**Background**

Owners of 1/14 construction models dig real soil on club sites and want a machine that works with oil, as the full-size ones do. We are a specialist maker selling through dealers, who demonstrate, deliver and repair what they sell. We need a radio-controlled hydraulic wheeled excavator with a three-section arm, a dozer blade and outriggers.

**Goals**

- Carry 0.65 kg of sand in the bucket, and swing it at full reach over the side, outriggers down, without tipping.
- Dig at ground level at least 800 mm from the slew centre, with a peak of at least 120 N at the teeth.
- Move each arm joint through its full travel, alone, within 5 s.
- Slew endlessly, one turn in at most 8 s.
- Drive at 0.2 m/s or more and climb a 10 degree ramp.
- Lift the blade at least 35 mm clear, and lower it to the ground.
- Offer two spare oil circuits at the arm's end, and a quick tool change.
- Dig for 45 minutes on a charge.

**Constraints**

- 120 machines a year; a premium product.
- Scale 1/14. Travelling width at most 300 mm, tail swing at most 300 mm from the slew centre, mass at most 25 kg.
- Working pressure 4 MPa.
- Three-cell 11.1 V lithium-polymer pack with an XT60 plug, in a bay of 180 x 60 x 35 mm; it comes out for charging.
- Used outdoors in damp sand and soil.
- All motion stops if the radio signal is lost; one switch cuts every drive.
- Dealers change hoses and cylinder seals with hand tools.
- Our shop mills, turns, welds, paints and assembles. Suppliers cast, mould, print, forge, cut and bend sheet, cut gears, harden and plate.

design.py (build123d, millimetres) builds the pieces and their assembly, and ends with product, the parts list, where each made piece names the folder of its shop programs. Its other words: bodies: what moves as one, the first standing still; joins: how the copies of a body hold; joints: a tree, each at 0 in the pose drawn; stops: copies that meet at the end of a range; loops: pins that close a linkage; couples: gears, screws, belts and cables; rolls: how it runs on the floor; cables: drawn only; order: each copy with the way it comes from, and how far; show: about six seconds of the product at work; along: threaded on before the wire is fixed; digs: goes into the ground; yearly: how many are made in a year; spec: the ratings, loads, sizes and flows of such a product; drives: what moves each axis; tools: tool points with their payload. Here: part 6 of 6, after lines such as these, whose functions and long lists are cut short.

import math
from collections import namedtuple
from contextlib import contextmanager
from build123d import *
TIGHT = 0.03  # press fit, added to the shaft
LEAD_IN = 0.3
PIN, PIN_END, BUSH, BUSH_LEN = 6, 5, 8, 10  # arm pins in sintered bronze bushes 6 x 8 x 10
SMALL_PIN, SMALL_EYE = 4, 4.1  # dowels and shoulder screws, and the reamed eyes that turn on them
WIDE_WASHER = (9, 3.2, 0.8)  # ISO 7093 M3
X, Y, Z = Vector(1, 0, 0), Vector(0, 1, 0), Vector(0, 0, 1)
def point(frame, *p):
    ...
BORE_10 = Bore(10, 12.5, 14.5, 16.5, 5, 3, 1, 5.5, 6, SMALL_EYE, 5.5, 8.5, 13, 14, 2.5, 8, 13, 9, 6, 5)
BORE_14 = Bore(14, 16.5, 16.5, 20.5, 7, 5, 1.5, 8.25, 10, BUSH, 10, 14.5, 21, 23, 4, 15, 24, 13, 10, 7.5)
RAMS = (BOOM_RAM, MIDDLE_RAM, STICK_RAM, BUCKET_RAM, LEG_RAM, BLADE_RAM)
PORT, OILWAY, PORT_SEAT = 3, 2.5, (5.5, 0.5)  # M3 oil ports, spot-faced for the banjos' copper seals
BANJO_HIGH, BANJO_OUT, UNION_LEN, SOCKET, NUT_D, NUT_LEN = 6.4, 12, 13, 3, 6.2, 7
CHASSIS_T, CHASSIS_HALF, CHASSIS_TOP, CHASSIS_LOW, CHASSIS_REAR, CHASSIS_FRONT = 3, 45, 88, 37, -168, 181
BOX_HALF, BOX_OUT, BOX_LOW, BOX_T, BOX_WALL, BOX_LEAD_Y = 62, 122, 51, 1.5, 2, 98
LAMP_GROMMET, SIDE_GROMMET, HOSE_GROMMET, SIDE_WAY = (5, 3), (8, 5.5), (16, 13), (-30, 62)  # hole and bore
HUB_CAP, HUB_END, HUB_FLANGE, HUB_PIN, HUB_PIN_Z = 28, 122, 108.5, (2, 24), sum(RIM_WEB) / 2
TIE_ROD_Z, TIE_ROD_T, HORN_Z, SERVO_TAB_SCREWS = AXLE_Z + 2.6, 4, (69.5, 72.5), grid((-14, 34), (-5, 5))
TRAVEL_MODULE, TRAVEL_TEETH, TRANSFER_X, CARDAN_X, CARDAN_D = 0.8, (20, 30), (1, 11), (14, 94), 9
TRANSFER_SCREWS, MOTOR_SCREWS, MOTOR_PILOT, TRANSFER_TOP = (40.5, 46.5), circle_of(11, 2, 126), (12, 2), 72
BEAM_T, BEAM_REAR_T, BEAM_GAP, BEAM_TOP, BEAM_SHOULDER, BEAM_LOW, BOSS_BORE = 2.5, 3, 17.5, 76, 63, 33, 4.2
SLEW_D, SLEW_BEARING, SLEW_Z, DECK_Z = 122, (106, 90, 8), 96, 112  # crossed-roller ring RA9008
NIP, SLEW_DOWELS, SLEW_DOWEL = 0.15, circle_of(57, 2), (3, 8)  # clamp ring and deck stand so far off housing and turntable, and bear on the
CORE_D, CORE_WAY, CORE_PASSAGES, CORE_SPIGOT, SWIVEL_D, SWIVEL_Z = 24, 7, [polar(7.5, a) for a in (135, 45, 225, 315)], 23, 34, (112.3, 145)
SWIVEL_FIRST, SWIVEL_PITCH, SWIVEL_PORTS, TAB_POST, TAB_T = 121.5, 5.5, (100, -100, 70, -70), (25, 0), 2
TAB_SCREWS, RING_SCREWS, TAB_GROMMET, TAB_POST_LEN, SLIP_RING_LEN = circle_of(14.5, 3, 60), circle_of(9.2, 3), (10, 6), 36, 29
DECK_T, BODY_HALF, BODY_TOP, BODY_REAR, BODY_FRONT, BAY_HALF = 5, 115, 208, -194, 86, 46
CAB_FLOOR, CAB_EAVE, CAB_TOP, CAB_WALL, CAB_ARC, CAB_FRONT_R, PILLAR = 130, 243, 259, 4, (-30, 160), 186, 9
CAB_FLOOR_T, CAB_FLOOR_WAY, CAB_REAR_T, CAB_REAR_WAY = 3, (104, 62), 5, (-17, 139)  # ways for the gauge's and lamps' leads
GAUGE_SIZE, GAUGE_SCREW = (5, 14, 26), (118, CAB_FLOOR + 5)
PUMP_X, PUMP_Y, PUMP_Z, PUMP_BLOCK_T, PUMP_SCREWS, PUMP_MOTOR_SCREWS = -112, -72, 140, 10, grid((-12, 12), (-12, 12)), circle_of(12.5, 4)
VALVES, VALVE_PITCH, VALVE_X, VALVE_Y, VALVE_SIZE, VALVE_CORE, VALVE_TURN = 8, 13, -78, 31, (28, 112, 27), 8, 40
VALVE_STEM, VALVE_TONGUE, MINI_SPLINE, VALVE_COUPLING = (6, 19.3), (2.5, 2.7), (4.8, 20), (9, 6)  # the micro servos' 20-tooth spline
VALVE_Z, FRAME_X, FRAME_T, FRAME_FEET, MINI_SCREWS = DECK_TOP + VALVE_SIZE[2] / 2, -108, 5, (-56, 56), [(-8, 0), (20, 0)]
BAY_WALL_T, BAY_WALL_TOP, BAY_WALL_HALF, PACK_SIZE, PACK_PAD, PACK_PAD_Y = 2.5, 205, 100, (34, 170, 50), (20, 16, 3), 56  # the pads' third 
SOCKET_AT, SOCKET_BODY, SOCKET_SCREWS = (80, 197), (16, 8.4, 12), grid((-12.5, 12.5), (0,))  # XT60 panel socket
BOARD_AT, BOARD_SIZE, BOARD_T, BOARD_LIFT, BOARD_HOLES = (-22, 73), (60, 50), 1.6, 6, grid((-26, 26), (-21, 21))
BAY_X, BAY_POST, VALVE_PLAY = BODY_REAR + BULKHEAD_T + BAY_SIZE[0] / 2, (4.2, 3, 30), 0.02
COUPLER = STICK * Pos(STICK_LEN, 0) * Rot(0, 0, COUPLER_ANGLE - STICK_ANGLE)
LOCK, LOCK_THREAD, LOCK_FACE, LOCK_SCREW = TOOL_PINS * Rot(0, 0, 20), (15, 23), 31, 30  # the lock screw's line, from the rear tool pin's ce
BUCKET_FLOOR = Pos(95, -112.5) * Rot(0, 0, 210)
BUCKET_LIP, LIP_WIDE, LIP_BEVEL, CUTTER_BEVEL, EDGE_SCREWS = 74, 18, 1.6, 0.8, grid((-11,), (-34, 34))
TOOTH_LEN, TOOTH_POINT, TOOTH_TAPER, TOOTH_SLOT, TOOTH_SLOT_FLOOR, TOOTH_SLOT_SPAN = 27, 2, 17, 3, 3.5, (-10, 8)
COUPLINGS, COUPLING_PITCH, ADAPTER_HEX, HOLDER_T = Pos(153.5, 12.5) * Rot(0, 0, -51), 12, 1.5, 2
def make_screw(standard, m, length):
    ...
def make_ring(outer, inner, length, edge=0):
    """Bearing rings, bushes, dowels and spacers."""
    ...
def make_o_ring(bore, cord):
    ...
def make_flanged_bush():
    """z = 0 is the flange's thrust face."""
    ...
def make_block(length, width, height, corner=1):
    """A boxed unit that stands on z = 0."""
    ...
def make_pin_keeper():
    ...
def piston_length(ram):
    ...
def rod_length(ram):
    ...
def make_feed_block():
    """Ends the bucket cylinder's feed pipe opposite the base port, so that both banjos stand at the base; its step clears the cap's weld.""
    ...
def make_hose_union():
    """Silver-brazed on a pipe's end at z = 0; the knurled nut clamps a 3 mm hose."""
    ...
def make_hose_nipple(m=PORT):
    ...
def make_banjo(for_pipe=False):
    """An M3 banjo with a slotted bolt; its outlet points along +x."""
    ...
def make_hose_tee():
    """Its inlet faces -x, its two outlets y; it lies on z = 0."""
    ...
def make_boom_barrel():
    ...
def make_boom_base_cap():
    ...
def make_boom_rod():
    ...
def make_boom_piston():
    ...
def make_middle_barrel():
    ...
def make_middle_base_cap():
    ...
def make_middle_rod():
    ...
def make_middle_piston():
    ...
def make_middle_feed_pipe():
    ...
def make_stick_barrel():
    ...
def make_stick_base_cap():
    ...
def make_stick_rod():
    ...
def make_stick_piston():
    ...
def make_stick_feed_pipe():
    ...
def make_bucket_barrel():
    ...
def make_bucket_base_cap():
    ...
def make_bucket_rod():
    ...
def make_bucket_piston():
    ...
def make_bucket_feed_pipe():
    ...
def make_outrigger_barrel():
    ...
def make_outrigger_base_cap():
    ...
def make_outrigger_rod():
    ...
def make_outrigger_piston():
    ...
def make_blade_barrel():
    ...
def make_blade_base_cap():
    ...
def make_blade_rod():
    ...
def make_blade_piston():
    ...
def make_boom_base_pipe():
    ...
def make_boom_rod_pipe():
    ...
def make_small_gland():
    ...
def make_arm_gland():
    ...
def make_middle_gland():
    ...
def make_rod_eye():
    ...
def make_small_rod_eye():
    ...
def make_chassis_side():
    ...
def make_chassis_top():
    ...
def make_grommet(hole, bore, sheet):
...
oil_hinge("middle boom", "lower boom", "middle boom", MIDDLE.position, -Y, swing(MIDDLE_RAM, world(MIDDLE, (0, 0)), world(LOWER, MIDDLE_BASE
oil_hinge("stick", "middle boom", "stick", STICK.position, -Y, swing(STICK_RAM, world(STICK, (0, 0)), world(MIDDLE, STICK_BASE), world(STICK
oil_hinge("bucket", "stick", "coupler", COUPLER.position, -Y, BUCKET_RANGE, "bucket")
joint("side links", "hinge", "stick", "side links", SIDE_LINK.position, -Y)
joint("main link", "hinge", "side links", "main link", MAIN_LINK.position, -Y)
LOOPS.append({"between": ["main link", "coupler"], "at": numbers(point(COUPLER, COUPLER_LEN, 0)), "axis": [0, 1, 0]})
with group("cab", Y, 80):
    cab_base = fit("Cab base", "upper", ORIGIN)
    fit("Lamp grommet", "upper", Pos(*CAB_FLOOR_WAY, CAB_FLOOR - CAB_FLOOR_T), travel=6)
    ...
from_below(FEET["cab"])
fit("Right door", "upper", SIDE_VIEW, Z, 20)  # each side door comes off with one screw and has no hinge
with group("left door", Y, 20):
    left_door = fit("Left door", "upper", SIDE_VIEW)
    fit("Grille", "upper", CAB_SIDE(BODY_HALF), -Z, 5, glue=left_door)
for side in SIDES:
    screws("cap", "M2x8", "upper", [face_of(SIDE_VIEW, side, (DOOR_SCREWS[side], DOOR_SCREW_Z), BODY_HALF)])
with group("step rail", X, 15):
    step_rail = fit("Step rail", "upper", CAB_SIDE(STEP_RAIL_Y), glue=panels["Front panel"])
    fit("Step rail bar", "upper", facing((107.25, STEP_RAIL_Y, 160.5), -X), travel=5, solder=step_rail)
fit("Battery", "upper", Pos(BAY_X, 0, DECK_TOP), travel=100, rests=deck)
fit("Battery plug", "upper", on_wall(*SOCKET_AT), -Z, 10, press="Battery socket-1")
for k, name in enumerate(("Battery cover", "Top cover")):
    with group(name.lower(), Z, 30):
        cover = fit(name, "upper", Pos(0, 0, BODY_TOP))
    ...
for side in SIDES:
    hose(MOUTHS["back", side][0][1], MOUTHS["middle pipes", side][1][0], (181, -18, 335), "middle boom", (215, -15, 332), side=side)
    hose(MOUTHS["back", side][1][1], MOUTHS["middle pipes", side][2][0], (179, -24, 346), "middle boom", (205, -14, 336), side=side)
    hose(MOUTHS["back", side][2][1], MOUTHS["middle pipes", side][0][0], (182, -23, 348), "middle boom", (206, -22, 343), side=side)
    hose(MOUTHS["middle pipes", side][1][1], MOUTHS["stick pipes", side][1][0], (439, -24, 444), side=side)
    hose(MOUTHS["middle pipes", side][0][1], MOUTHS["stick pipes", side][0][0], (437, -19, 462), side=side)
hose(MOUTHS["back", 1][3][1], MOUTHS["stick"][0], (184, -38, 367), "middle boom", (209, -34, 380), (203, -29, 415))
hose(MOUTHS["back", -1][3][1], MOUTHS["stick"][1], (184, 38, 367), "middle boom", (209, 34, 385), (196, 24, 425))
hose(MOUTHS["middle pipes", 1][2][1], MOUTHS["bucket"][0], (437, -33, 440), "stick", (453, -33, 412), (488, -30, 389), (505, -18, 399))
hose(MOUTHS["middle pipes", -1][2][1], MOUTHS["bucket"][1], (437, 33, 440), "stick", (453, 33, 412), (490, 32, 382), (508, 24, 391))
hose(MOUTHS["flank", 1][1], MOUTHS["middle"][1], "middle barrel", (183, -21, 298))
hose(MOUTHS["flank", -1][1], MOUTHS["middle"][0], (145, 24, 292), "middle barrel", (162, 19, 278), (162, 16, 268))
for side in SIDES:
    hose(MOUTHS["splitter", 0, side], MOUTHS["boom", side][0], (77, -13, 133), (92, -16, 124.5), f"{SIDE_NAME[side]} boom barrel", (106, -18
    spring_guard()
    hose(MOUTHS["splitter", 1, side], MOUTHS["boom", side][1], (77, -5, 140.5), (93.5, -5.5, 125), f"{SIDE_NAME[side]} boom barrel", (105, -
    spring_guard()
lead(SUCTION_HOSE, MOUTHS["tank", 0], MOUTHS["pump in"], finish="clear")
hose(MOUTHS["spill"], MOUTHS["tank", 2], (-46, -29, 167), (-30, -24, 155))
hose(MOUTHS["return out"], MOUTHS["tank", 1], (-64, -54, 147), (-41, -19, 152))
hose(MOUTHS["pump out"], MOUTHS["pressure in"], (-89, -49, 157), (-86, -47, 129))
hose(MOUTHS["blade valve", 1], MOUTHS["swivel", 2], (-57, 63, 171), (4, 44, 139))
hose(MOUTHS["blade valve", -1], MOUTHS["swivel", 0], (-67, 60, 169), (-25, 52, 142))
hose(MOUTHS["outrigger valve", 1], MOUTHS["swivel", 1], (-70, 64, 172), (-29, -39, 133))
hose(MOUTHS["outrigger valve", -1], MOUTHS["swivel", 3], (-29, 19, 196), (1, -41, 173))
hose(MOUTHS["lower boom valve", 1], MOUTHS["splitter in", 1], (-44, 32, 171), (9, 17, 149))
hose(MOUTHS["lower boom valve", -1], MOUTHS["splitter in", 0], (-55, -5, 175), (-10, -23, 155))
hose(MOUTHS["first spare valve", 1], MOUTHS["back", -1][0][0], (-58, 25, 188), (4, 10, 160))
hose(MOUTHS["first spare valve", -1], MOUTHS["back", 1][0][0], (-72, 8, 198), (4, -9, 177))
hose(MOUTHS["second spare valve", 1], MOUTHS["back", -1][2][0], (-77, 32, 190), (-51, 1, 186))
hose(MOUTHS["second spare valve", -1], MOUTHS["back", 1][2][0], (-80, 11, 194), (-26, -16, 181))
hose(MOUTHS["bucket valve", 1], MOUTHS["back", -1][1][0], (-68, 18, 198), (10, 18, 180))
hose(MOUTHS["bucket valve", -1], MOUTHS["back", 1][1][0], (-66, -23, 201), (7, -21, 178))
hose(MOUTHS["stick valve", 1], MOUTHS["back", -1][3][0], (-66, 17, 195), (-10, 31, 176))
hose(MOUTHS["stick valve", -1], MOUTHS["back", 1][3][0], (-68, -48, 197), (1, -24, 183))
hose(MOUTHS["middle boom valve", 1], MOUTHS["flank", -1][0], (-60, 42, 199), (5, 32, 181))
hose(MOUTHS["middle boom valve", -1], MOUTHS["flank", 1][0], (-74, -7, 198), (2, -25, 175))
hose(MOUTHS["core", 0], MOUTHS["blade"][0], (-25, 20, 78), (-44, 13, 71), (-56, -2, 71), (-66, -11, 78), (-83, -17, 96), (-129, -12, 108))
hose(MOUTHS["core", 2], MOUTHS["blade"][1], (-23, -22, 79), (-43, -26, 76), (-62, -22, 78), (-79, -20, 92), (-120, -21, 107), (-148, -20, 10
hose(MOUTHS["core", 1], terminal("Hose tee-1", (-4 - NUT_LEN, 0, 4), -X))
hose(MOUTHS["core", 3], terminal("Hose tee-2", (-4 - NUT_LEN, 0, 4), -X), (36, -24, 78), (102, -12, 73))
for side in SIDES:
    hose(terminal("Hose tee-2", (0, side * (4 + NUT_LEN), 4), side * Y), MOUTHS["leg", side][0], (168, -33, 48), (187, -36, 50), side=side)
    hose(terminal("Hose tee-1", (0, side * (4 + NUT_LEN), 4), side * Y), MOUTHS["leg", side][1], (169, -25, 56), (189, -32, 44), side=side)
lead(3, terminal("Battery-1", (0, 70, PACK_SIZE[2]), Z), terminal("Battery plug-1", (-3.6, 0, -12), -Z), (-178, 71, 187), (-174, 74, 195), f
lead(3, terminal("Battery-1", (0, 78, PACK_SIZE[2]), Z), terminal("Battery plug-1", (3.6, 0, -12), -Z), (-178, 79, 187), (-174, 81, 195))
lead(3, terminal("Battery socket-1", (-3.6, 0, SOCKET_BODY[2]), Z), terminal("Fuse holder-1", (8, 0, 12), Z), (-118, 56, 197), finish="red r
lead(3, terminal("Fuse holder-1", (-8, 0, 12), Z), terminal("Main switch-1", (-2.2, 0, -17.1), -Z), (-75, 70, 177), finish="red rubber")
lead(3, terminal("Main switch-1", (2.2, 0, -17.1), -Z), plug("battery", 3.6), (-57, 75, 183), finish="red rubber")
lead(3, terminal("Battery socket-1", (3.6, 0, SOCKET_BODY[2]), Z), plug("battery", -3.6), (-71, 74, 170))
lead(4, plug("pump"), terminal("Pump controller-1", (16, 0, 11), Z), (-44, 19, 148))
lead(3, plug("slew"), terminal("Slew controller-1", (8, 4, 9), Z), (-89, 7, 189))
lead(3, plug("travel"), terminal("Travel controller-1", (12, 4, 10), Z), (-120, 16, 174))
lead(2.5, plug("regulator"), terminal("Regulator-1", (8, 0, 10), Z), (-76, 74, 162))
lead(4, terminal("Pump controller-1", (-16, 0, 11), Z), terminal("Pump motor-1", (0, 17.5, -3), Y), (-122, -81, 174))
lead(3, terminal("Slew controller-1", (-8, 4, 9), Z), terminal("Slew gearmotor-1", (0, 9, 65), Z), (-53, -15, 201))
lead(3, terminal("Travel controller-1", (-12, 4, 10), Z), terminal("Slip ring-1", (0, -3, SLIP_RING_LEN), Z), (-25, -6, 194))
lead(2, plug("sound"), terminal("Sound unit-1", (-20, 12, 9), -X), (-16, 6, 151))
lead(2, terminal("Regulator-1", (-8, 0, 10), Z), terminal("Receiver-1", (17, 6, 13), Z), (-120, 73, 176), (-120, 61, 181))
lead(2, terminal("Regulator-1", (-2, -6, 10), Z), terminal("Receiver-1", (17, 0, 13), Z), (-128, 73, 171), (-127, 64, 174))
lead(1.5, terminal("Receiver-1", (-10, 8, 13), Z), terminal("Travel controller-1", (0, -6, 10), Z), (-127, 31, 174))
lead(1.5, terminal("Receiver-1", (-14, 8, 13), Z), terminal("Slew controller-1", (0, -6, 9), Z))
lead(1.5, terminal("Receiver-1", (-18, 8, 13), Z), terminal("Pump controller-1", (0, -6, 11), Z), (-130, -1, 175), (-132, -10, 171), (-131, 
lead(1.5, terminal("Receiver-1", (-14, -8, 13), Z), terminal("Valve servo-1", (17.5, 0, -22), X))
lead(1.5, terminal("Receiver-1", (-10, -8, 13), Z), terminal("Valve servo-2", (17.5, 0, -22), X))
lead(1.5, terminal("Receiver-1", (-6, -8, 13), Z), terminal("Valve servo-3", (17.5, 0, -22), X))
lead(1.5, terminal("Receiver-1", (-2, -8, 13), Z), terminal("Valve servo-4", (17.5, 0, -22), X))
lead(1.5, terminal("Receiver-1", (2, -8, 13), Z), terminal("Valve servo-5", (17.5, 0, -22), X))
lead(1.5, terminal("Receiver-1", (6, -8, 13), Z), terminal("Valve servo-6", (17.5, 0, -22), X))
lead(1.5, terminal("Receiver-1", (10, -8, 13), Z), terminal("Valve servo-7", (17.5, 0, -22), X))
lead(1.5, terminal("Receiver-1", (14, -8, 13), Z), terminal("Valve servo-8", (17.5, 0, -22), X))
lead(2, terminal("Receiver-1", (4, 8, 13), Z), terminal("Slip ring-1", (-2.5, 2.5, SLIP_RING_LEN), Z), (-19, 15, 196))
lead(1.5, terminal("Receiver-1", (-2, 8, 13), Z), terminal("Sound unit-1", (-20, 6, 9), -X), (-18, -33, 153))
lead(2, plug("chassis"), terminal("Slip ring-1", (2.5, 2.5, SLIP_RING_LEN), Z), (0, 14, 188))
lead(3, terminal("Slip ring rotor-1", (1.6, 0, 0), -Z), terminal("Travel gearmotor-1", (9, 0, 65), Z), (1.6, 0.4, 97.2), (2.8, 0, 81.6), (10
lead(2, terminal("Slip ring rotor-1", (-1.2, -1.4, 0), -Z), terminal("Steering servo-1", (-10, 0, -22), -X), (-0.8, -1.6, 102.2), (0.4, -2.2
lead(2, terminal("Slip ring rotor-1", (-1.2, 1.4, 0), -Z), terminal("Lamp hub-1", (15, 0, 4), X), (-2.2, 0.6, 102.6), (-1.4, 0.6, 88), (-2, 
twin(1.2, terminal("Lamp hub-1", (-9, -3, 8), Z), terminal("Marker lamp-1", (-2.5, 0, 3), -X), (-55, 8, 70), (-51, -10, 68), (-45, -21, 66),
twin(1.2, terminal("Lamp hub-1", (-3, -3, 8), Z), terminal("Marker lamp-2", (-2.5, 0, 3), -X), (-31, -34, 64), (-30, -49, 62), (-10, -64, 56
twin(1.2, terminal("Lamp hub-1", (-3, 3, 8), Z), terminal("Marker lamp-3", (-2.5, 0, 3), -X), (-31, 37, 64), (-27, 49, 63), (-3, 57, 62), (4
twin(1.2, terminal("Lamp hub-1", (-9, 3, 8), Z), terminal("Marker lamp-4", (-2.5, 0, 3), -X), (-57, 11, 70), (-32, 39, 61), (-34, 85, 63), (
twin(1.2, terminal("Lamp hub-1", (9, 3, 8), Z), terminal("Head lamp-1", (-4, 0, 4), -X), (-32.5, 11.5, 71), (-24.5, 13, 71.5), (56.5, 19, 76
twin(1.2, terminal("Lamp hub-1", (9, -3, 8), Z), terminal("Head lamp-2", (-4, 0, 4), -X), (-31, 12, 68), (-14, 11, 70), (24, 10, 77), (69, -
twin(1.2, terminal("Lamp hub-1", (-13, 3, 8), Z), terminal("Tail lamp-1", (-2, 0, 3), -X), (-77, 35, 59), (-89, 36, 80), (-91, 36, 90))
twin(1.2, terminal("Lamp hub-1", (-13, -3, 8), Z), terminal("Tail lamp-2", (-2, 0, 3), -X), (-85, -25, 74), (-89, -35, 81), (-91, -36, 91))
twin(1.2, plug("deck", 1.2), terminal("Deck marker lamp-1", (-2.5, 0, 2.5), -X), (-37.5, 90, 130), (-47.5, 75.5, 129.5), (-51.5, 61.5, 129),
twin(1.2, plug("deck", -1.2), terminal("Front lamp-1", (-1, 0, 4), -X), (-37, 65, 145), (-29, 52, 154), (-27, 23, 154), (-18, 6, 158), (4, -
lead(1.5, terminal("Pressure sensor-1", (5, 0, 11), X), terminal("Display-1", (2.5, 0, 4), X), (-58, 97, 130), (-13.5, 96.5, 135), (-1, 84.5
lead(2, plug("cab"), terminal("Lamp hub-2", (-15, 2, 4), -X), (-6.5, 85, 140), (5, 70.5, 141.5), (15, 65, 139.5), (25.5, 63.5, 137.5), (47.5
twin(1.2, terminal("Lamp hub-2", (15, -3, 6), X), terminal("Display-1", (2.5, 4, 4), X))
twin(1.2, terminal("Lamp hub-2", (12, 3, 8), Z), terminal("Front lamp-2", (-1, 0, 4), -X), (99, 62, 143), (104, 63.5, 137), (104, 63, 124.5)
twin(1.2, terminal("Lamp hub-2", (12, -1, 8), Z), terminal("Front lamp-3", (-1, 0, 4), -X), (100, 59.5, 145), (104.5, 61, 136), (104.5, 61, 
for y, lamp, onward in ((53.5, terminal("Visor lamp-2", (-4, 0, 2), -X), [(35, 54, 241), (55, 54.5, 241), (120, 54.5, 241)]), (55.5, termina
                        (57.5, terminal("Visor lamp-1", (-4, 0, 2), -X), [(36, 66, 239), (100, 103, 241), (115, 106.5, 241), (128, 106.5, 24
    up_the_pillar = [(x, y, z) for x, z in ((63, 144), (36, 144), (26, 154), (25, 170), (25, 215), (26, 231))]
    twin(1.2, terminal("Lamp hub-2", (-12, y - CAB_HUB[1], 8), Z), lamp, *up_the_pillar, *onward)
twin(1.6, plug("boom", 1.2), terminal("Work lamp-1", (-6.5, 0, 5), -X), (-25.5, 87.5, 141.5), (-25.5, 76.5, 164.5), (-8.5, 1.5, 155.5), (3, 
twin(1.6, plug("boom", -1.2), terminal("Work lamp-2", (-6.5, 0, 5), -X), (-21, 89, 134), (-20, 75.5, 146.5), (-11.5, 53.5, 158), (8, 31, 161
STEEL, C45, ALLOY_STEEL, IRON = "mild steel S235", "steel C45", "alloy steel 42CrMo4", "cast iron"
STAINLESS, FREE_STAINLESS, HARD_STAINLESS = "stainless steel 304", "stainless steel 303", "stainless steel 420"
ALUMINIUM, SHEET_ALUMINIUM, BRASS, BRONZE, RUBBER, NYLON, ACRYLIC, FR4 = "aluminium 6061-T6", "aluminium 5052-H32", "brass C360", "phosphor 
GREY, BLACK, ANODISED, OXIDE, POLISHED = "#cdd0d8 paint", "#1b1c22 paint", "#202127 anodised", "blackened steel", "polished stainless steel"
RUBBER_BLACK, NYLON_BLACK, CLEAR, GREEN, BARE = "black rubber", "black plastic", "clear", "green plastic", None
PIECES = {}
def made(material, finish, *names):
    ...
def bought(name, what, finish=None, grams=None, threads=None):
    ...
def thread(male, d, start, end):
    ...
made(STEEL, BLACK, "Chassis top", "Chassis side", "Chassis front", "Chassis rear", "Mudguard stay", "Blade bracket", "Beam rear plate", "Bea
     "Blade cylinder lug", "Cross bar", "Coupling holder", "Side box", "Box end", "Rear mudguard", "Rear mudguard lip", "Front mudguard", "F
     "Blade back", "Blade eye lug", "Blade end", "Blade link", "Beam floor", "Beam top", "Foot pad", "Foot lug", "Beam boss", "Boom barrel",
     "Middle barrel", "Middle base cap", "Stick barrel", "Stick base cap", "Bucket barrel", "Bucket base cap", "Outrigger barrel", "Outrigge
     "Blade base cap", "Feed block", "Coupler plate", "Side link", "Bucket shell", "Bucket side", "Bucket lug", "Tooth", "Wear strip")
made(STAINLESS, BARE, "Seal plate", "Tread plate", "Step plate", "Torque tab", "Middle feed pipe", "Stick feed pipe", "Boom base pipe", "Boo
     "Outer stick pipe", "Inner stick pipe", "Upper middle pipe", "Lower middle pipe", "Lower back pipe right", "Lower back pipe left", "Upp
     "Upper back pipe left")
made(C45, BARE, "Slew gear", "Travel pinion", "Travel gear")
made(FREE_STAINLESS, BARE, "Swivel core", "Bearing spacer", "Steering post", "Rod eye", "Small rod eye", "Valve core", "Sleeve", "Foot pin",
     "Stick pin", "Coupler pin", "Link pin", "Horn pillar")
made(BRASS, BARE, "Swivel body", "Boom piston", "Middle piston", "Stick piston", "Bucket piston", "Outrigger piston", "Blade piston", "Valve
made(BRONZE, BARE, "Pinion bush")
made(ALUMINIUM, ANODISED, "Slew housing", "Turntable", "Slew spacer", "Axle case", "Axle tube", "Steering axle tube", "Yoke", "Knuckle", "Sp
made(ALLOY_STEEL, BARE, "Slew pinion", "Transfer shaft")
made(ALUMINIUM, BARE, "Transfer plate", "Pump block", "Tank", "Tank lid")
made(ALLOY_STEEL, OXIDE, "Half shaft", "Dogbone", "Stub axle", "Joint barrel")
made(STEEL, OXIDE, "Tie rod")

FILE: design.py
made(ALUMINIUM, GREY, "Hub", "Rim", "Cheek right", "Cheek left", "Cylinder block", "Cab base", "Cab wall right", "Cab wall left", "Cab roof", "Front box", "Right sill",
     "Left sill", "Middle panel", "Left panel", "Front panel", "Right door", "Left door", "Lower boom right", "Lower boom left", "Middle boom right", "Middle boom left",
     "Stick right", "Stick left", "Eye bracket", "Eye spacer")
made(RUBBER, RUBBER_BLACK, "Tyre")
made(ALUMINIUM, BLACK, "Leg", "Hood", "Coupler body", "Main link")
made(FREE_STAINLESS, POLISHED, "Boom rod", "Middle rod", "Stick rod", "Bucket rod", "Outrigger rod", "Blade rod")
made(STAINLESS, BLACK, "Bucket feed pipe", "Door hinge", "Cab rail", "Step rail", "Step rail bar", "Long grab rail", "Short grab rail", "Box door", "Lamp bezel",
     "Grille", "Battery cover", "Top cover", "Exhaust")
made(BRASS, BLACK, "Small gland", "Arm gland", "Middle gland")
made(SHEET_ALUMINIUM, GREY, "Deck", "Cab rear wall", "Lower boom belly plate", "Middle boom belly plate", "Stick belly plate", "Stick guard")
made(SHEET_ALUMINIUM, BARE, "Servo frame", "Bay wall", "Bulkhead")
made(FR4, GREEN, "Power board")
made(STAINLESS, GREY, "Cab door", "Pin keeper")
made(NYLON, NYLON_BLACK, "Seat", "Steering column", "Cab front", "Mirror", "Gear cover")
made(ACRYLIC, CLEAR, "Side pane", "Quarter pane", "Door pane", "Rear pane", "Windscreen")
made(IRON, GREY, "Counterweight")
made(HARD_STAINLESS, BARE, "Eye pin", "Horn pin", "Tool pin")
made(SHEET_ALUMINIUM, BLACK, "Lamp bracket")
made(C45, BLACK, "Cutting edge", "Side cutter")
bought("Hose nipple", "straight nipple M3 for 3 mm hose", "nickel", 2, [thread(True, 3, (0, 0, 0), (0, 0, -3))])
bought("M5 hose nipple", "straight nipple M5 for 3 mm hose", "nickel", 2.5, [thread(True, 5, (0, 0, 0), (0, 0, -3))])
bought("Suction nipple", "barbed nipple M5 with ferrule for 6 mm hose", "nickel", 3, [thread(True, 5, (0, 0, 0), (0, 0, -3))])
bought("Return filter", "in-line filter 25 micron, M8, for 3 mm hose", "nickel", 9, [thread(True, 8, (0, 0, 0), (0, 0, -5))])
bought("Hose tee", "tee for 3 mm hose", "nickel", 7)
bought("M8 hose nipple", "straight nipple M8 for 3 mm hose", "nickel", 6, [thread(True, 8, (0, 0, 0), (0, 0, -5))])
bought("Hose banjo", "banjo M3 with copper seals, for 3 mm hose", "nickel", 4, [thread(True, 3, (0, 0, -PORT_SEAT[1]), (0, 0, -3))])
bought("Core banjo", "banjo M5 with copper seals, for 3 mm hose", "nickel", 5, [thread(True, 5, (0, 0, 0), (0, 0, -4))])
bought("Pipe banjo", "banjo M3 with copper seals and socket for 4 mm pipe", "nickel", 3, [thread(True, 3, (0, 0, -PORT_SEAT[1]), (0, 0, -3))])
bought("Pipe clamp", "twin pipe clip for 4 mm pipe, M2, half", "black plastic", 0.3)
bought("Nut M2", "ISO4032 M2", "blackened steel")
bought("Cab grommet", "rubber grommet 8 x 5.5 for 5 mm sheet", "black rubber")
bought("Hose grommet", "rubber grommet 16 x 13 for 3 mm sheet", "black rubber")
bought("Lamp grommet", "rubber grommet 5 x 3 for 3 mm sheet", "black rubber")
bought("Side grommet", "rubber grommet 8 x 5.5 for 3 mm sheet", "black rubber")
bought("Box grommet", "rubber grommet 5 x 3 for 2 mm sheet", "black rubber")
bought("Deck grommet", "rubber grommet 5 x 3 for 5 mm sheet", "black rubber")
bought("Tab grommet", "rubber grommet 10 x 6 for 2 mm sheet", "black rubber")
bought("Lamp hub", "lamp distributor, 8 ways, 12 V", "black plastic", 4)
bought("Hose union", "union, 4 mm pipe to 3 mm hose", "nickel", 2.5)
bought("Pipe adapter", "brazing nipple, 4 mm pipe to M3", "nickel", 1, [thread(True, 3, (0, 0, ADAPTER_HEX), (0, 0, ADAPTER_HEX + HOLDER_T + 4))])
bought("Quick coupling", "self-sealing quick coupling, M3 inside", "nickel", 9, [thread(False, 3, (0, 0, 0), (0, 0, 5))])
bought("Gallery plug", "plug M8 with bonded seal", "nickel", 4, [thread(True, 8, (0, 0, 0), (0, 0, -5))])
bought("Filler plug", "vented filler plug M8", "nickel", 6, [thread(True, 8, (0, 0, 0), (0, 0, -5))])
bought("Pressure sensor", "pressure sensor 10 MPa 5 V, M8", "stainless", 12, [thread(True, 8, (0, 0, 0), (0, 0, -5))])
bought("Relief valve", "adjustable relief valve 4 MPa, M5, for 3 mm hose", "nickel", 24, [thread(True, 5, (0, 0, 0), (0, 0, -3))])
bought("Bush", "sintered bronze bush 6 x 8 x 10", "bronze", 1.6)
bought("Flanged bush", "flanged sintered bronze bush 6 x 8 x 10, flange 12 x 1", "bronze", 2)
bought("Bearing 685 outer", "BEARING 685")
bought("Bearing 685 inner", "BEARING 685")
bought("Bearing 688 outer", "BEARING 688")
bought("Bearing 688 inner", "BEARING 688")
bought("Bearing 6800 outer", "BEARING 6800")
bought("Bearing 6800 inner", "BEARING 6800")
bought("Slew bearing outer", "crossed-roller bearing RA9008, 90 x 106 x 8", "steel", 70)
bought("Slew bearing inner", "crossed-roller bearing RA9008, 90 x 106 x 8", "steel", 50)
bought("Steering servo", "low-profile servo 35 kg cm 7.4 V", "black plastic", 58)
bought("Steering servo output", "low-profile servo 35 kg cm 7.4 V", "steel", 1.5, [thread(False, 3, (0, 0, 4), (0, 0, -1.5))])
bought("Servo horn", "servo horn 25T, 28 mm, aluminium 7075", "aluminium", 3)
bought("Valve servo", "metal-gear micro servo 3.5 kg cm 7.4 V", "black plastic", 13)
bought("Valve servo output", "metal-gear micro servo 3.5 kg cm 7.4 V", "steel", 1)
bought("Travel gearmotor", "planetary gear motor 28 mm 12 V 25 W, 51:1", "steel", 175, [thread(False, 3, (*p, 0), (*p, 6.5)) for p in MOTOR_SCREWS])
bought("Travel motor shaft", "planetary gear motor 28 mm 12 V 25 W, 51:1", "steel", 6)
bought("Slew gearmotor", "planetary gear motor 28 mm 12 V 15 W, 264:1, with flange", "steel", 195)
bought("Slew motor shaft", "planetary gear motor 28 mm 12 V 15 W, 264:1, with flange", "steel", 6)
bought("Differential", "bevel gearbox set 30:11 with differential, steel", "steel", 45)
bought("Bevel pinion", "bevel gearbox set 30:11 with differential, steel", "steel", 6)
bought("Cardan shaft", "cardan shaft 80 mm, 5 mm bores", "blackened steel", 26, [thread(False, 3, (4.5, 0, z), (2, 0, z)) for z in (4, CARDAN_X[1] - CARDAN_X[0] - 4)])
bought("Drive pin", "needle roller 2 x 12", "steel", 0.3)
bought("Dowel 2x24", "ISO2338 2x24")
bought("Dowel 3x8", "ISO2338 3x8")
bought("Wide washer", "washer ISO 7093 M3, 9 x 3.2 x 0.8", "blackened steel", 0.35)
bought("Dowel 4x12", "ISO2338 4x12")
bought("Dowel 4x16", "ISO2338 4x16")
bought("Pivot screw", "shoulder screw 4 x 5, M3 x 4, 12.9", "blackened steel", 1.3, [thread(True, 3, (0, 0, 0), (0, 0, -4))])
bought("Long pivot screw", "shoulder screw 4 x 20, M3 x 4, 12.9", "blackened steel", 2.8, [thread(True, 3, (0, 0, 0), (0, 0, -4))])
bought("Tow eye", "eye bolt M2.5", "stainless steel", 1.5, [thread(True, 2.5, (0, 0, 0), (0, 0, -2.5))])
bought("Bay post", "STANDOFF M3x30")
bought("Tab post", "spacer 6 x 3.2 x 36", "aluminium", 2)
bought("Board spacer", "nylon spacer 6 x 3.2 x 6", "white plastic", 0.2)
bought("Slip ring", "capsule slip ring 12.5 mm, 18 ways of 2 A", "black plastic", 10)
bought("Slip ring rotor", "capsule slip ring 12.5 mm, 18 ways of 2 A", "black plastic", 3)
bought("Pump motor", "brushless outrunner 3536, 910 kV, 11.1 V 200 W", "black plastic", 110, [thread(False, 3, (*p, 0), (*p, -6.5)) for p in PUMP_MOTOR_SCREWS])
bought("Gear pump", "gear pump 400 ml/min, 8 MPa", "aluminium", 95, [thread(False, 5, (0, 15.5, 12), (0, 10.5, 12)), thread(False, 5, (0, -5, 24), (0, -5, 19))])
bought("Pump controller", "brushless controller 3S 60 A with low-voltage cut-off", "black plastic", 55)
bought("Slew controller", "brushed controller 3S 30 A, reversing, with drag brake", "black plastic", 20)
bought("Travel controller", "brushed controller 3S 30 A, reversing, with drag brake, current limit 8 A", "black plastic", 25)
bought("Receiver", "receiver 2.4 GHz, 18 channels, with failsafe", "black plastic", 16)
bought("Regulator", "switching regulator 7.4 V 10 A, two output leads", "black plastic", 22)
bought("Sound unit", "sound module with speaker, 12 V 5 W", "black plastic", 45)
bought("Battery", "lithium-polymer pack 3S 11.1 V 8000 mAh, XT60, with protection and thermistor", "dark grey plastic", 590)
bought("Battery plug", "XT60 plug on the pack's leads", "yellow plastic", 4)
bought("Battery socket", "XT60 panel socket with M2.5 inserts", "yellow plastic", 6, [thread(False, 2.5, (*p, 0), (*p, 3.5)) for p in SOCKET_SCREWS])
bought("Fuse holder", "in-line holder with mini blade fuse 25 A", "black plastic", 8)
bought("Pack pad", "EVA foam block 20 x 16 x 44", "black foam", 1)
PIECES["Pack pad"]["material"] = "foam"
bought("Main switch", "SWITCH rocker")
bought("Display", "LCD pressure and voltage gauge, 6 to 15 V, with a 5 V supply for its sensor", "black plastic", 6,
       [thread(False, 2, *((0, GAUGE_SIZE[1] / 2 - deep, GAUGE_SCREW[1] - CAB_FLOOR) for deep in (0, 4)))])
bought("Bump stop", "self-adhesive rubber bumper 6 x 3", "black rubber", 0.1)
bought("Beacon", "LED beacon 12 V 0.2 W", "orange plastic", 2)
bought("Marker lamp", "LED side marker, amber, 12 V 0.1 W", "orange plastic", 1)
bought("Deck marker lamp", "LED side marker, red, 12 V 0.1 W", "red plastic", 1)
bought("Head lamp", "LED head lamp 12 V 0.2 W", "black plastic", 2)
bought("Tail lamp", "LED tail lamp 12 V 0.1 W", "red plastic", 1)
bought("Work lamp", "LED work lamp 12 V 0.3 W", "black plastic", 3)
bought("Visor lamp", "LED roof lamp 12 V 0.2 W", "clear", 1)
bought("Front lamp", "LED flush lamp 12 V 0.2 W", "clear", 1)
for name in PLACES:
    kind, _, size = name.rpartition(" ")
    if kind in SCREWS:
        bought(name, f"{SCREWS[kind]} {size}", "stainless steel" if kind == "Countersunk screw" else "blackened steel")
    elif kind == "O-ring":
        bought(name, f"ORING {size}")
        PIECES[name]["material"] = "rubber NBR"
    elif size == "grommet":
        PIECES[name]["material"] = "rubber NBR"
for ram in RAMS:
    m, stud, length = ram.size.thread, ram.size.stud, rod_length(ram)
    PIECES[f"{ram.name} rod"]["threads"] = [thread(True, m, (0, 0, 0), (0, 0, -stud)), thread(True, m, (0, 0, length), (0, 0, length + stud))]
    PIECES[f"{ram.name} piston"]["threads"] = [thread(False, m, (0, 0, 0), (0, 0, -min(stud + 1, piston_length(ram))))]
for name, size in (("Rod eye", BORE_14), ("Small rod eye", BORE_10)):
    PIECES[name]["threads"] = [thread(False, size.thread, (-size.neck, 0, 0), (-size.pin / 2, 0, 0))]

if __name__ == "__main__":
    assembly = Compound(children=[
        *placed("Chassis top", make_chassis_top()),  # Chassis top
        *placed("Chassis side", make_chassis_side()),  # Chassis side
        *placed("Chassis front", make_chassis_front()),  # Chassis front
        *placed("Chassis rear", make_chassis_rear()),  # Chassis rear
        *placed("Cross bar", make_cross_bar()),  # Cross bar
        *placed("Lifting lug", make_lifting_lug()),  # Lifting lug
        *placed("Blade cylinder lug", make_blade_cylinder_lug()),  # Blade cylinder lug
        *placed("Side box", make_side_box()),  # Side box
        *placed("Box end", make_box_end()),  # Box end
        *placed("Mudguard stay", make_mudguard_stay()),  # Mudguard stay
        *placed("Rear mudguard", make_rear_mudguard()),  # Rear mudguard
        *placed("Rear mudguard lip", make_rear_mudguard_lip()),  # Rear mudguard lip
        *placed("Front mudguard", make_front_mudguard()),  # Front mudguard
        *placed("Front mudguard lip", make_front_mudguard_lip()),  # Front mudguard lip
        *placed("Hose grommet", make_grommet(*HOSE_GROMMET, CHASSIS_T)),  # Hose grommet
        *placed("Lamp grommet", make_grommet(*LAMP_GROMMET, CHASSIS_T)),  # Lamp grommet
        *placed("Side grommet", make_grommet(*SIDE_GROMMET, CHASSIS_T)),  # Side grommet
        *placed("Box grommet", make_grommet(*LAMP_GROMMET, BOX_WALL)),  # Box grommet
        *placed("Hose tee", make_hose_tee()),  # Hose tee
        *placed("Lamp hub", make_lamp_hub()),  # Lamp hub
        *placed("Slew gear", make_slew_gear()),  # Slew gear
        *placed("Swivel core", make_swivel_core()),  # Swivel core
        *placed("O-ring 21x1.5", make_o_ring(21, 1.5)),  # O-ring 21x1.5
        *placed("Core banjo", make_core_banjo()),  # Core banjo
        *placed("Dowel 3x8", make_ring(SLEW_DOWEL[0], 0, SLEW_DOWEL[1], LEAD_IN)),  # Dowel 3x8
        *placed("Cap screw M3x16", make_screw("ISO4762", 3, 16)),  # Cap screw M3x16
        *placed("Slew housing", make_slew_housing()),  # Slew housing
        *placed("Turntable", make_turntable()),  # Turntable
        *placed("Slew bearing outer", make_ring(SLEW_BEARING[0], 98.1, SLEW_BEARING[2])),  # Slew bearing outer
        *placed("Slew bearing inner", make_ring(98, *SLEW_BEARING[1:])),  # Slew bearing inner
        *placed("Slew clamp ring", make_slew_clamp_ring()),  # Slew clamp ring
        *placed("Cap screw M3x22", make_screw("ISO4762", 3, 22)),  # Cap screw M3x22
        *placed("Slew spacer", make_slew_spacer()),  # Slew spacer
        *placed("Steering servo", make_servo(40, 20, 26, 10, 14.5, 27, SERVO_TAB_SCREWS, 6)),  # Steering servo
        *placed("Steering servo output", make_steering_output()),  # Steering servo output
        *placed("Cap screw M2.5x5", make_screw("ISO4762", 2.5, 5)),  # Cap screw M2.5x5
        *placed("Servo horn", make_servo_horn()),  # Servo horn
        *placed("Steering post", make_steering_post()),  # Steering post
        *placed("Cap screw M3x8", make_screw("ISO4762", 3, 8)),  # Cap screw M3x8
        *placed("Button screw M3x6", make_screw("ISO7380", 3, 6)),  # Button screw M3x6
        *placed("Transfer plate", make_transfer_plate()),  # Transfer plate
        *placed("Transfer shaft", make_transfer_shaft()),  # Transfer shaft
        *placed("Bearing 685 outer", make_ring(11, 7, 5)),  # Bearing 685 outer
        *placed("Bearing 685 inner", make_ring(6.9, 5, 5)),  # Bearing 685 inner
        *placed("Travel gearmotor", make_gearmotor()),  # Travel gearmotor
        *placed("Travel motor shaft", make_motor_shaft()),  # Travel motor shaft
        *placed("Countersunk screw M3x16", make_screw("ISO10642", 3, 16)),  # Countersunk screw M3x16
        *placed("Travel pinion", make_travel_pinion()),  # Travel pinion
        *placed("Travel gear", make_travel_gear()),  # Travel gear
        *placed("Set screw M3x3", make_screw("ISO4026", 3, 3)),  # Set screw M3x3
        *placed("Gear cover", make_gear_cover()),  # Gear cover
        *placed("Cardan shaft", make_cardan()),  # Cardan shaft
        *placed("Axle case", make_axle_case()),  # Axle case
        *placed("Differential", make_differential()),  # Differential
        *placed("Axle tube", make_axle_tube()),  # Axle tube
        *placed("Bearing 6800 outer", make_ring(19, 13, 5)),  # Bearing 6800 outer
        *placed("Bearing 6800 inner", make_ring(12.9, 10, 5)),  # Bearing 6800 inner
        *placed("Cap screw M3x30", make_screw("ISO4762", 3, 30)),  # Cap screw M3x30
        *placed("Half shaft", make_half_shaft()),  # Half shaft
        *placed("Bearing 688 outer", make_ring(16, 10.7, 5)),  # Bearing 688 outer
        *placed("Bearing 688 inner", make_ring(10.6, 8, 5)),  # Bearing 688 inner
        *placed("Bearing spacer", make_bearing_spacer()),  # Bearing spacer
        *placed("Bevel pinion", make_bevel_pinion()),  # Bevel pinion
        *placed("Button screw M2.5x4", make_screw("ISO7380", 2.5, 4)),  # Button screw M2.5x4
        *placed("Steering axle tube", make_steering_axle_tube()),  # Steering axle tube
        *placed("Yoke", make_yoke()),  # Yoke
        *placed("Button screw M3x5", make_screw("ISO7380", 3, 5)),  # Button screw M3x5
        *placed("Dogbone", make_dogbone()),  # Dogbone
        *placed("Joint barrel", make_joint_barrel()),  # Joint barrel
        *placed("Stub axle", make_stub_axle()),  # Stub axle
        *placed("Drive pin", make_ring(2.01, 0, 12, 0.2)),  # Drive pin
        *placed("Knuckle", make_knuckle()),  # Knuckle
        *placed("Pivot screw", make_shoulder_screw(5)),  # Pivot screw
        *placed("Tie rod", make_tie_rod()),  # Tie rod

        *placed("Blade barrel", make_blade_barrel()),  # Blade barrel
        *placed("Blade base cap", make_blade_base_cap()),  # Blade base cap
        *placed("Blade rod", make_blade_rod()),  # Blade rod
        *placed("Blade piston", make_blade_piston()),  # Blade piston
        *placed("O-ring 8x1", make_o_ring(8, 1)),  # O-ring 8x1
        *placed("Small gland", make_small_gland()),  # Small gland
        *placed("O-ring 5x1", make_o_ring(5, 1)),  # O-ring 5x1
        *placed("Cap screw M1.6x6", make_screw("ISO4762", 1.6, 6)),  # Cap screw M1.6x6
        *placed("Small rod eye", make_small_rod_eye()),  # Small rod eye
        *placed("Hose banjo", make_banjo()),  # Hose banjo
        *placed("Dowel 4x12", make_ring(SMALL_PIN, 0, 12, LEAD_IN)),  # Dowel 4x12
        *placed("Mouldboard", make_mouldboard()),  # Mouldboard
        *placed("Blade back", make_blade_back()),  # Blade back
        *placed("Blade eye lug", make_blade_eye_lug()),  # Blade eye lug
        *placed("Blade end", make_blade_end()),  # Blade end
        *placed("Blade bracket", make_blade_bracket()),  # Blade bracket
        *placed("Blade link", make_blade_link()),  # Blade link
        *placed("Beam rear plate", make_beam_rear_plate()),  # Beam rear plate
        *placed("Beam floor", make_beam_floor()),  # Beam floor
        *placed("Beam boss", make_beam_boss()),  # Beam boss
        *placed("Beam front plate", make_beam_front_plate()),  # Beam front plate
        *placed("Beam top", make_beam_top()),  # Beam top
        *placed("Leg", make_leg()),  # Leg
        *placed("Foot pad", make_foot_pad()),  # Foot pad
        *placed("Foot lug", make_foot_lug()),  # Foot lug
        *placed("Outrigger barrel", make_outrigger_barrel()),  # Outrigger barrel
        *placed("Outrigger base cap", make_outrigger_base_cap()),  # Outrigger base cap
        *placed("Outrigger rod", make_outrigger_rod()),  # Outrigger rod
        *placed("Outrigger piston", make_outrigger_piston()),  # Outrigger piston
        *placed("Dowel 4x16", make_ring(SMALL_PIN, 0, 16, LEAD_IN)),  # Dowel 4x16
        *placed("Long pivot screw", make_shoulder_screw(BEAM_GAP + BEAM_T)),  # Long pivot screw
        *placed("Tow eye", make_eye_bolt()),  # Tow eye
        *placed("Cap screw M3x6", make_screw("ISO4762", 3, 6)),  # Cap screw M3x6
        *placed("Hub", make_hub()),  # Hub
        *placed("Dowel 2x24", make_ring(HUB_PIN[0], 0, HUB_PIN[1], 0.2)),  # Dowel 2x24
        *placed("Set screw M3x5", make_screw("ISO4026", 3, 5)),  # Set screw M3x5
        *placed("Rim", make_rim()),  # Rim
        *placed("Tyre", make_tyre()),  # Tyre
        *placed("Cap screw M2.5x6", make_screw("ISO4762", 2.5, 6)),  # Cap screw M2.5x6
        *placed("Tread plate", make_tread_plate()),  # Tread plate
        *placed("Step plate", make_step_plate()),  # Step plate
        *placed("Cap screw M2x4", make_screw("ISO4762", 2, 4)),  # Cap screw M2x4
        *placed("Marker lamp", make_lamp(5, 13, 6)),  # Marker lamp
        *placed("Head lamp", make_lamp(8, 14, 8)),  # Head lamp
        *placed("Tail lamp", make_lamp(4, 10, 5)),  # Tail lamp
        *placed("Deck", make_deck()),  # Deck
        *placed("Deck grommet", make_grommet(*LAMP_GROMMET, DECK_T)),  # Deck grommet
        *placed("Cheek right", make_cheek_right()),  # Cheek right
        *placed("Cheek left", make_cheek_left()),  # Cheek left
        *placed("Cylinder block", make_cylinder_block()),  # Cylinder block
        *placed("Splitter", make_splitter()),  # Splitter
        *placed("Set screw M5x4", make_screw("ISO4026", 5, 4)),  # Set screw M5x4
        *placed("Hose nipple", make_hose_nipple()),  # Hose nipple
        *placed("Countersunk screw M3x10", make_screw("ISO10642", 3, 10)),  # Countersunk screw M3x10
        *placed("Valve block", make_valve_block()),  # Valve block
        *placed("Valve core", make_valve_core()),  # Valve core
        *placed("Seal plate", make_seal_plate()),  # Seal plate
        *placed("M8 hose nipple", make_m8_part(NUT_D, 8, 10, 2)),  # M8 hose nipple
        *placed("Return filter", make_m8_part(10, 8, 11, 2)),  # Return filter
        *placed("Pressure sensor", make_m8_part(10, 10, 11)),  # Pressure sensor
        *placed("Gallery plug", make_m8_part(0, 0)),  # Gallery plug
        *placed("Servo frame", make_servo_frame()),  # Servo frame
        *placed("Valve servo", make_servo(23, 12, 26, 5.5, 7, 16, MINI_SCREWS, MINI_SPLINE[0])),  # Valve servo
        *placed("Valve servo output", make_valve_output()),  # Valve servo output
        *placed("Valve coupling", make_valve_coupling()),  # Valve coupling
        *placed("Cap screw M2x6", make_screw("ISO4762", 2, 6)),  # Cap screw M2x6
        *placed("Bay wall", make_bay_wall()),  # Bay wall
        *placed("Pump controller", make_block(48, 27, 11)),  # Pump controller
        *placed("Slew controller", make_block(28, 22, 9)),  # Slew controller
        *placed("Travel controller", make_block(36, 24, 10)),  # Travel controller
        *placed("Receiver", make_block(40, 26, 13)),  # Receiver
        *placed("Regulator", make_block(32, 20, 10)),  # Regulator
        *placed("Fuse holder", make_block(28, 12, 12)),  # Fuse holder
        *placed("Countersunk screw M2.5x6", make_screw("ISO10642", 2.5, 6)),  # Countersunk screw M2.5x6
        *placed("Battery socket", make_battery_socket()),  # Battery socket
        *placed("Pump block", make_pump_block()),  # Pump block
        *placed("Pump motor", make_pump_motor()),  # Pump motor
        *placed("Gear pump", make_pump()),  # Gear pump
        *placed("Suction nipple", make_suction_nipple()),  # Suction nipple
        *placed("Relief valve", make_relief_valve()),  # Relief valve
        *placed("Tank", make_tank()),  # Tank
        *placed("Tank lid", make_tank_lid()),  # Tank lid
        *placed("O-ring 39x1.5", make_o_ring(39, 1.5)),  # O-ring 39x1.5
        *placed("Filler plug", make_m8_part(8, 2, 12)),  # Filler plug
        *placed("M5 hose nipple", make_hose_nipple(5)),  # M5 hose nipple
        *placed("Sound unit", make_block(40, 40, 18, 4)),  # Sound unit
        *placed("Front box", make_front_box()),  # Front box
        *placed("Box door", make_box_door()),  # Box door
        *placed("Lamp bezel", make_lamp_bezel()),  # Lamp bezel
        *placed("Front lamp", make_lamp(2, 13, 8)),  # Front lamp
        *placed("Bulkhead", make_bulkhead()),  # Bulkhead
        *placed("Counterweight", make_counterweight()),  # Counterweight
        *placed("Countersunk screw M4x16", make_screw("ISO10642", 4, 16)),  # Countersunk screw M4x16
        *placed("Bay post", make_ring(*BAY_POST)),  # Bay post
        *placed("Right sill", make_right_sill()),  # Right sill
        *placed("Middle panel", make_middle_panel()),  # Middle panel
        *placed("Front panel", make_front_panel()),  # Front panel
        *placed("Left sill", make_left_sill()),  # Left sill
        *placed("Left panel", make_left_panel()),  # Left panel
        *placed("Countersunk screw M4x12", make_screw("ISO10642", 4, 12)),  # Countersunk screw M4x12
        *placed("Slew gearmotor", make_gearmotor(True)),  # Slew gearmotor
        *placed("Slew motor shaft", make_motor_shaft()),  # Slew motor shaft
        *placed("Pinion bush", make_pinion_bush()),  # Pinion bush
        *placed("Slew pinion", make_slew_pinion()),  # Slew pinion
        *placed("Swivel body", make_swivel_body()),  # Swivel body
        *placed("Tab post", make_ring(TAB_GROMMET[1], 3.2, TAB_POST_LEN)),  # Tab post
        *placed("Torque tab", make_torque_tab()),  # Torque tab
        *placed("Tab grommet", make_grommet(*TAB_GROMMET, TAB_T)),  # Tab grommet
        *placed("Wide washer", make_ring(*WIDE_WASHER)),  # Wide washer
        *placed("Cap screw M3x45", make_screw("ISO4762", 3, 45)),  # Cap screw M3x45
        *placed("Slip ring rotor", make_ring(CORE_WAY - 0.05, 0, 19.9)),  # Slip ring rotor
        *placed("Slip ring", make_slip_ring()),  # Slip ring
        *placed("Board spacer", make_ring(6, 3.2, BOARD_LIFT)),  # Board spacer
        *placed("Power board", make_power_board()),  # Power board
        *placed("Cap screw M3x12", make_screw("ISO4762", 3, 12)),  # Cap screw M3x12
        *placed("Deck marker lamp", make_lamp(5, 13, 4)),  # Deck marker lamp
        *placed("Lower boom left", make_lower_boom_left()),  # Lower boom left
        *placed("Sleeve", make_sleeve()),  # Sleeve
        *placed("Lower boom right", make_lower_boom_right()),  # Lower boom right
        *placed("Flanged bush", make_flanged_bush()),  # Flanged bush
        *placed("Bush", make_ring(BUSH + TIGHT, PIN, BUSH_LEN, LEAD_IN)),  # Bush
        *placed("Lower boom belly plate", make_lower_boom_belly_plate()),  # Lower boom belly plate
        *placed("Countersunk screw M2x6", make_screw("ISO10642", 2, 6)),  # Countersunk screw M2x6
        *placed("Pipe clamp", make_pipe_clamp()),  # Pipe clamp
        *placed("Side pipe", make_side_pipe()),  # Side pipe
        *placed("Hose union", make_hose_union()),  # Hose union
        *placed("Cap screw M2x10", make_screw("ISO4762", 2, 10)),  # Cap screw M2x10
        *placed("Foot pin", make_foot_pin()),  # Foot pin
        *placed("Cylinder foot pin", make_cylinder_foot_pin()),  # Cylinder foot pin
        *placed("Middle boom left", make_middle_boom_left()),  # Middle boom left
        *placed("Middle boom right", make_middle_boom_right()),  # Middle boom right
        *placed("Middle boom belly plate", make_middle_boom_belly_plate()),  # Middle boom belly plate
        *placed("Lamp bracket", make_lamp_bracket()),  # Lamp bracket
        *placed("Work lamp", make_lamp(13, 13, 10)),  # Work lamp
        *placed("Knee pin", make_knee_pin()),  # Knee pin
        *placed("Pin keeper", make_pin_keeper()),  # Pin keeper
        *placed("Middle barrel", make_middle_barrel()),  # Middle barrel
        *placed("Middle base cap", make_middle_base_cap()),  # Middle base cap
        *placed("Middle rod", make_middle_rod()),  # Middle rod
        *placed("Middle piston", make_middle_piston()),  # Middle piston
        *placed("O-ring 15x1.5", make_o_ring(15, 1.5)),  # O-ring 15x1.5
        *placed("Middle gland", make_middle_gland()),  # Middle gland
        *placed("O-ring 8x1.5", make_o_ring(8, 1.5)),  # O-ring 8x1.5
        *placed("Cap screw M1.6x8", make_screw("ISO4762", 1.6, 8)),  # Cap screw M1.6x8
        *placed("Rod eye", make_rod_eye()),  # Rod eye
        *placed("Pipe banjo", make_banjo(True)),  # Pipe banjo
        *placed("Middle feed pipe", make_middle_feed_pipe()),  # Middle feed pipe
        *placed("Lug pin", make_lug_pin()),  # Lug pin
        *placed("Boom barrel", make_boom_barrel()),  # Boom barrel
        *placed("Boom base cap", make_boom_base_cap()),  # Boom base cap
        *placed("Boom rod", make_boom_rod()),  # Boom rod
        *placed("Boom piston", make_boom_piston()),  # Boom piston
        *placed("O-ring 11x1.5", make_o_ring(11, 1.5)),  # O-ring 11x1.5
        *placed("Arm gland", make_arm_gland()),  # Arm gland
        *placed("O-ring 7x1.5", make_o_ring(7, 1.5)),  # O-ring 7x1.5
        *placed("Boom base pipe", make_boom_base_pipe()),  # Boom base pipe
        *placed("Boom rod pipe", make_boom_rod_pipe()),  # Boom rod pipe
        *placed("Nut M2", make_nut()),  # Nut M2
        *placed("Eye bracket", make_eye_bracket()),  # Eye bracket
        *placed("Eye pin", make_eye_pin()),  # Eye pin
        *placed("Button screw M3x8", make_screw("ISO7380", 3, 8)),  # Button screw M3x8
        *placed("Cap screw M2x25", make_screw("ISO4762", 2, 25)),  # Cap screw M2x25
        *placed("Stick left", make_stick_left()),  # Stick left
        *placed("Horn pillar", make_horn_pillar()),  # Horn pillar
        *placed("Stick right", make_stick_right()),  # Stick right
        *placed("Countersunk screw M3x12", make_screw("ISO10642", 3, 12)),  # Countersunk screw M3x12
        *placed("Stick belly plate", make_stick_belly_plate()),  # Stick belly plate
        *placed("Bump stop", make_bump_stop()),  # Bump stop
        *placed("Stick guard", make_stick_guard()),  # Stick guard
        *placed("Eye spacer", make_eye_spacer()),  # Eye spacer
        *placed("Outer stick pipe", make_outer_stick_pipe()),  # Outer stick pipe
        *placed("Pipe adapter", make_pipe_adapter()),  # Pipe adapter
        *placed("Coupling holder", make_coupling_holder()),  # Coupling holder
        *placed("Quick coupling", make_quick_coupling()),  # Quick coupling
        *placed("Inner stick pipe", make_inner_stick_pipe()),  # Inner stick pipe
        *placed("Cap screw M2x12", make_screw("ISO4762", 2, 12)),  # Cap screw M2x12
        *placed("Stick pin", make_stick_pin()),  # Stick pin
        *placed("Stick barrel", make_stick_barrel()),  # Stick barrel
        *placed("Stick base cap", make_stick_base_cap()),  # Stick base cap
        *placed("Stick rod", make_stick_rod()),  # Stick rod
        *placed("Stick piston", make_stick_piston()),  # Stick piston
        *placed("Stick feed pipe", make_stick_feed_pipe()),  # Stick feed pipe
        *placed("Coupler body", make_coupler_body()),  # Coupler body
        *placed("Coupler plate", make_coupler_plate()),  # Coupler plate
        *placed("Button screw M2.5x8", make_screw("ISO7380", 2.5, 8)),  # Button screw M2.5x8
        *placed("Bucket shell", make_bucket_shell()),  # Bucket shell
        *placed("Bucket side", make_bucket_side()),  # Bucket side
        *placed("Bucket lug", make_bucket_lug()),  # Bucket lug
        *placed("Tooth", make_tooth()),  # Tooth
        *placed("Cutting edge", make_cutting_edge()),  # Cutting edge
        *placed("Countersunk screw M2x4", make_screw("ISO10642", 2, 4)),  # Countersunk screw M2x4
        *placed("Tool pin", make_tool_pin()),  # Tool pin
        *placed("Wear strip", make_wear_strip()),  # Wear strip
        *placed("Side cutter", make_side_cutter()),  # Side cutter
        *placed("Cap screw M4x30", make_screw("ISO4762", 4, LOCK_SCREW)),  # Cap screw M4x30
        *placed("Coupler pin", make_coupler_pin()),  # Coupler pin
        *placed("Main link", make_main_link()),  # Main link
        *placed("Bucket barrel", make_bucket_barrel()),  # Bucket barrel
        *placed("Bucket base cap", make_bucket_base_cap()),  # Bucket base cap
        *placed("Bucket rod", make_bucket_rod()),  # Bucket rod
        *placed("Bucket piston", make_bucket_piston()),  # Bucket piston
        *placed("Bucket feed pipe", make_bucket_feed_pipe()),  # Bucket feed pipe
        *placed("Feed block", make_feed_block()),  # Feed block
        *placed("Horn pin", make_horn_pin()),  # Horn pin
        *placed("Link pin", make_link_pin()),  # Link pin
        *placed("Side link", make_side_link()),  # Side link
        *placed("Lower back pipe right", make_lower_back_pipe_right()),  # Lower back pipe right
        *placed("Upper back pipe right", make_upper_back_pipe_right()),  # Upper back pipe right
        *placed("Cap screw M2x20", make_screw("ISO4762", 2, 20)),  # Cap screw M2x20
        *placed("Upper middle pipe", make_upper_middle_pipe()),  # Upper middle pipe
        *placed("Lower middle pipe", make_lower_middle_pipe()),  # Lower middle pipe
        *placed("Cap screw M2x18", make_screw("ISO4762", 2, 18)),  # Cap screw M2x18
        *placed("Lower back pipe left", make_lower_back_pipe_left()),  # Lower back pipe left
        *placed("Upper back pipe left", make_upper_back_pipe_left()),  # Upper back pipe left
        *placed("Cab base", make_cab_base()),  # Cab base
        *placed("Seat", make_seat()),  # Seat
        *placed("Steering column", make_steering_column()),  # Steering column
        *placed("Display", make_display()),  # Display
        *placed("Cab wall right", make_cab_wall_right()),  # Cab wall right
        *placed("Side pane", make_side_pane()),  # Side pane
        *placed("Cab wall left", make_cab_wall_left()),  # Cab wall left
        *placed("Quarter pane", make_quarter_pane()),  # Quarter pane
        *placed("Cap screw M2x22", make_screw("ISO4762", 2, 22)),  # Cap screw M2x22
        *placed("Cab rear wall", make_cab_rear_wall()),  # Cab rear wall
        *placed("Cab grommet", make_grommet(*SIDE_GROMMET, CAB_REAR_T)),  # Cab grommet
        *placed("Rear pane", make_rear_pane()),  # Rear pane
        *placed("Countersunk screw M2x8", make_screw("ISO10642", 2, 8)),  # Countersunk screw M2x8
        *placed("Cab door", make_cab_door()),  # Cab door
        *placed("Door pane", make_door_pane()),  # Door pane
        *placed("Door hinge", make_door_hinge()),  # Door hinge
        *placed("Cab front", make_cab_front()),  # Cab front
        *placed("Windscreen", make_windscreen()),  # Windscreen
        *placed("Cab rail", make_cab_rail()),  # Cab rail
        *placed("Mirror", make_mirror()),  # Mirror
        *placed("Cab roof", make_cab_roof()),  # Cab roof
        *placed("Visor lamp", make_lamp(8, 12, 6)),  # Visor lamp
        *placed("Beacon", make_beacon()),  # Beacon
        *placed("Right door", make_right_door()),  # Right door
        *placed("Left door", make_left_door()),  # Left door
        *placed("Grille", make_grille()),  # Grille
        *placed("Cap screw M2x8", make_screw("ISO4762", 2, 8)),  # Cap screw M2x8
        *placed("Step rail", make_step_rail()),  # Step rail
        *placed("Step rail bar", make_step_rail_bar()),  # Step rail bar
        *placed("Battery", make_block(*PACK_SIZE, 4)),  # Battery
        *placed("Battery plug", make_battery_plug()),  # Battery plug
        *placed("Pack pad", make_pack_pad()),  # Pack pad
        *placed("Battery cover", make_battery_cover()),  # Battery cover
        *placed("Long grab rail", make_long_grab_rail()),  # Long grab rail
        *placed("Exhaust", make_exhaust()),  # Exhaust
        *placed("Hood", make_hood()),  # Hood
        *placed("Button screw M2.5x6", make_screw("ISO7380", 2.5, 6)),  # Button screw M2.5x6
        *placed("Top cover", make_top_cover()),  # Top cover
        *placed("Short grab rail", make_short_grab_rail()),  # Short grab rail
        *placed("Main switch", make_rocker()),  # Main switch
    ])

product = {
    "name": "Radio-controlled hydraulic wheeled excavator, 1/14",
    "yearly": 120,
    "pieces": PIECES,

    "bodies": BODIES,
    "joins": JOINS,
    "joints": JOINTS,
    "stops": STOPS,
    "loops": LOOPS,
    "couples": COUPLES,
    "drives": DRIVES,
    "rolls": {"along": [1, 0, 0], "wheels": TYRES},
    "tools": [{"on": "Tooth-3", "at": numbers(point(COUPLER * BUCKET_FLOOR, BUCKET_LIP + TOOTH_LEN, 0)), "payload_kg": 0.65}],
    "digs": [name for name in BODIES["coupler"]],
    "order": OPEN_GROUPS[0],
    # Rails. 11.1 V, 20 A: 3S pack, its XT60 plug in the bay wall's socket, 25 A in-line fuse, main switch (a 12 V 20 A rocker; the stop: it cuts every drive), XT60,
    #   20 A blade fuse F1 on the power board, whose plugs are in BOARD_PLUGS. The pack unplugs and lifts out to be charged.
    #   7.4 V, 10 A: regulator (plug "regulator", 7 A fuse), by two leads to the receiver and through it to all servos, 8.6 A if all stall. The receiver's failsafe centres valves and motors.
    # Pump motor, 5 A at 4 MPa, 18 A when it starts: pump controller (60 A) on plug "pump", three-core lead of 4 mm.
    #   The transmitter mixes its channel to the valves' sticks, so the pump stands still while all valves are shut.
    # Slew motor, 4 A peak: slew controller (30 A, drag brake) on plug "slew", 3 mm lead.
    # Travel motor, held to 8 A: travel controller on plug "travel", through 2 x 5 ways of the slip ring, 3 mm lead.
    # Valve servos, 0.7 A each: receiver channels 1 to 8. Steering servo, 3 A: channel 9, through 2 x 2 ways of the slip ring and one for its signal.
    # Controllers: channels 10 to 12. Sound unit: channel 13 and plug "sound".
    # Cab: plug "cab" to a lamp hub, which feeds the cab's lamps, the beacon and the gauge. The gauge makes 5 V for the pressure sensor.
    # Lamps, on with the main switch: plugs "deck", "boom" and, through 2 ways of the slip ring and a lamp hub, "chassis"; 0.5 A resettable fuse each.
    # Oil, 4 MPa, 400 ml/min: tank (90 ml, filled with 70 with the rods in), pump, relief valve, valve block, cylinders, return filter; blade and outriggers through the swivel.
    "cables": CABLES,
    "show": [
        {"move": {"roll": 120}, "seconds": 0.7, "light": True},
        {"move": {"right outrigger": -89, "left outrigger": -89, "blade": 55}, "seconds": 0.7},
        {"move": {"lower boom": -24, "middle boom": 10, "stick": 22, "bucket": 30}, "seconds": 1},
        {"move": {"lower boom": -15, "middle boom": 4, "stick": -14, "bucket": -45}, "seconds": 1.1},
        {"move": {"lower boom": 14, "middle boom": -4, "stick": -10, "bucket": -90}, "seconds": 0.8},
        {"move": {"slew": 100, "stick": 10}, "seconds": 1.1},
        {"move": {"stick": 35, "bucket": 35}, "seconds": 0.8},
    ],
    "spec": {"grams": 23000, "volts": 11.1, "loads": [{"in": f"{ram.name} barrel-1", "bar": 40} for ram in RAMS],
             "flows": [{"of": "hydraulic oil", "bar": 40, "in": numbers(MOUTHS["pressure in"][1] + Y * 2), "out": numbers(MOUTHS[name, 1][1] - Z * 2), "open": {name: VALVE_TURN}, "shut": {name: 0}, "bore": 1} for name in VALVE_NAMES]},
}
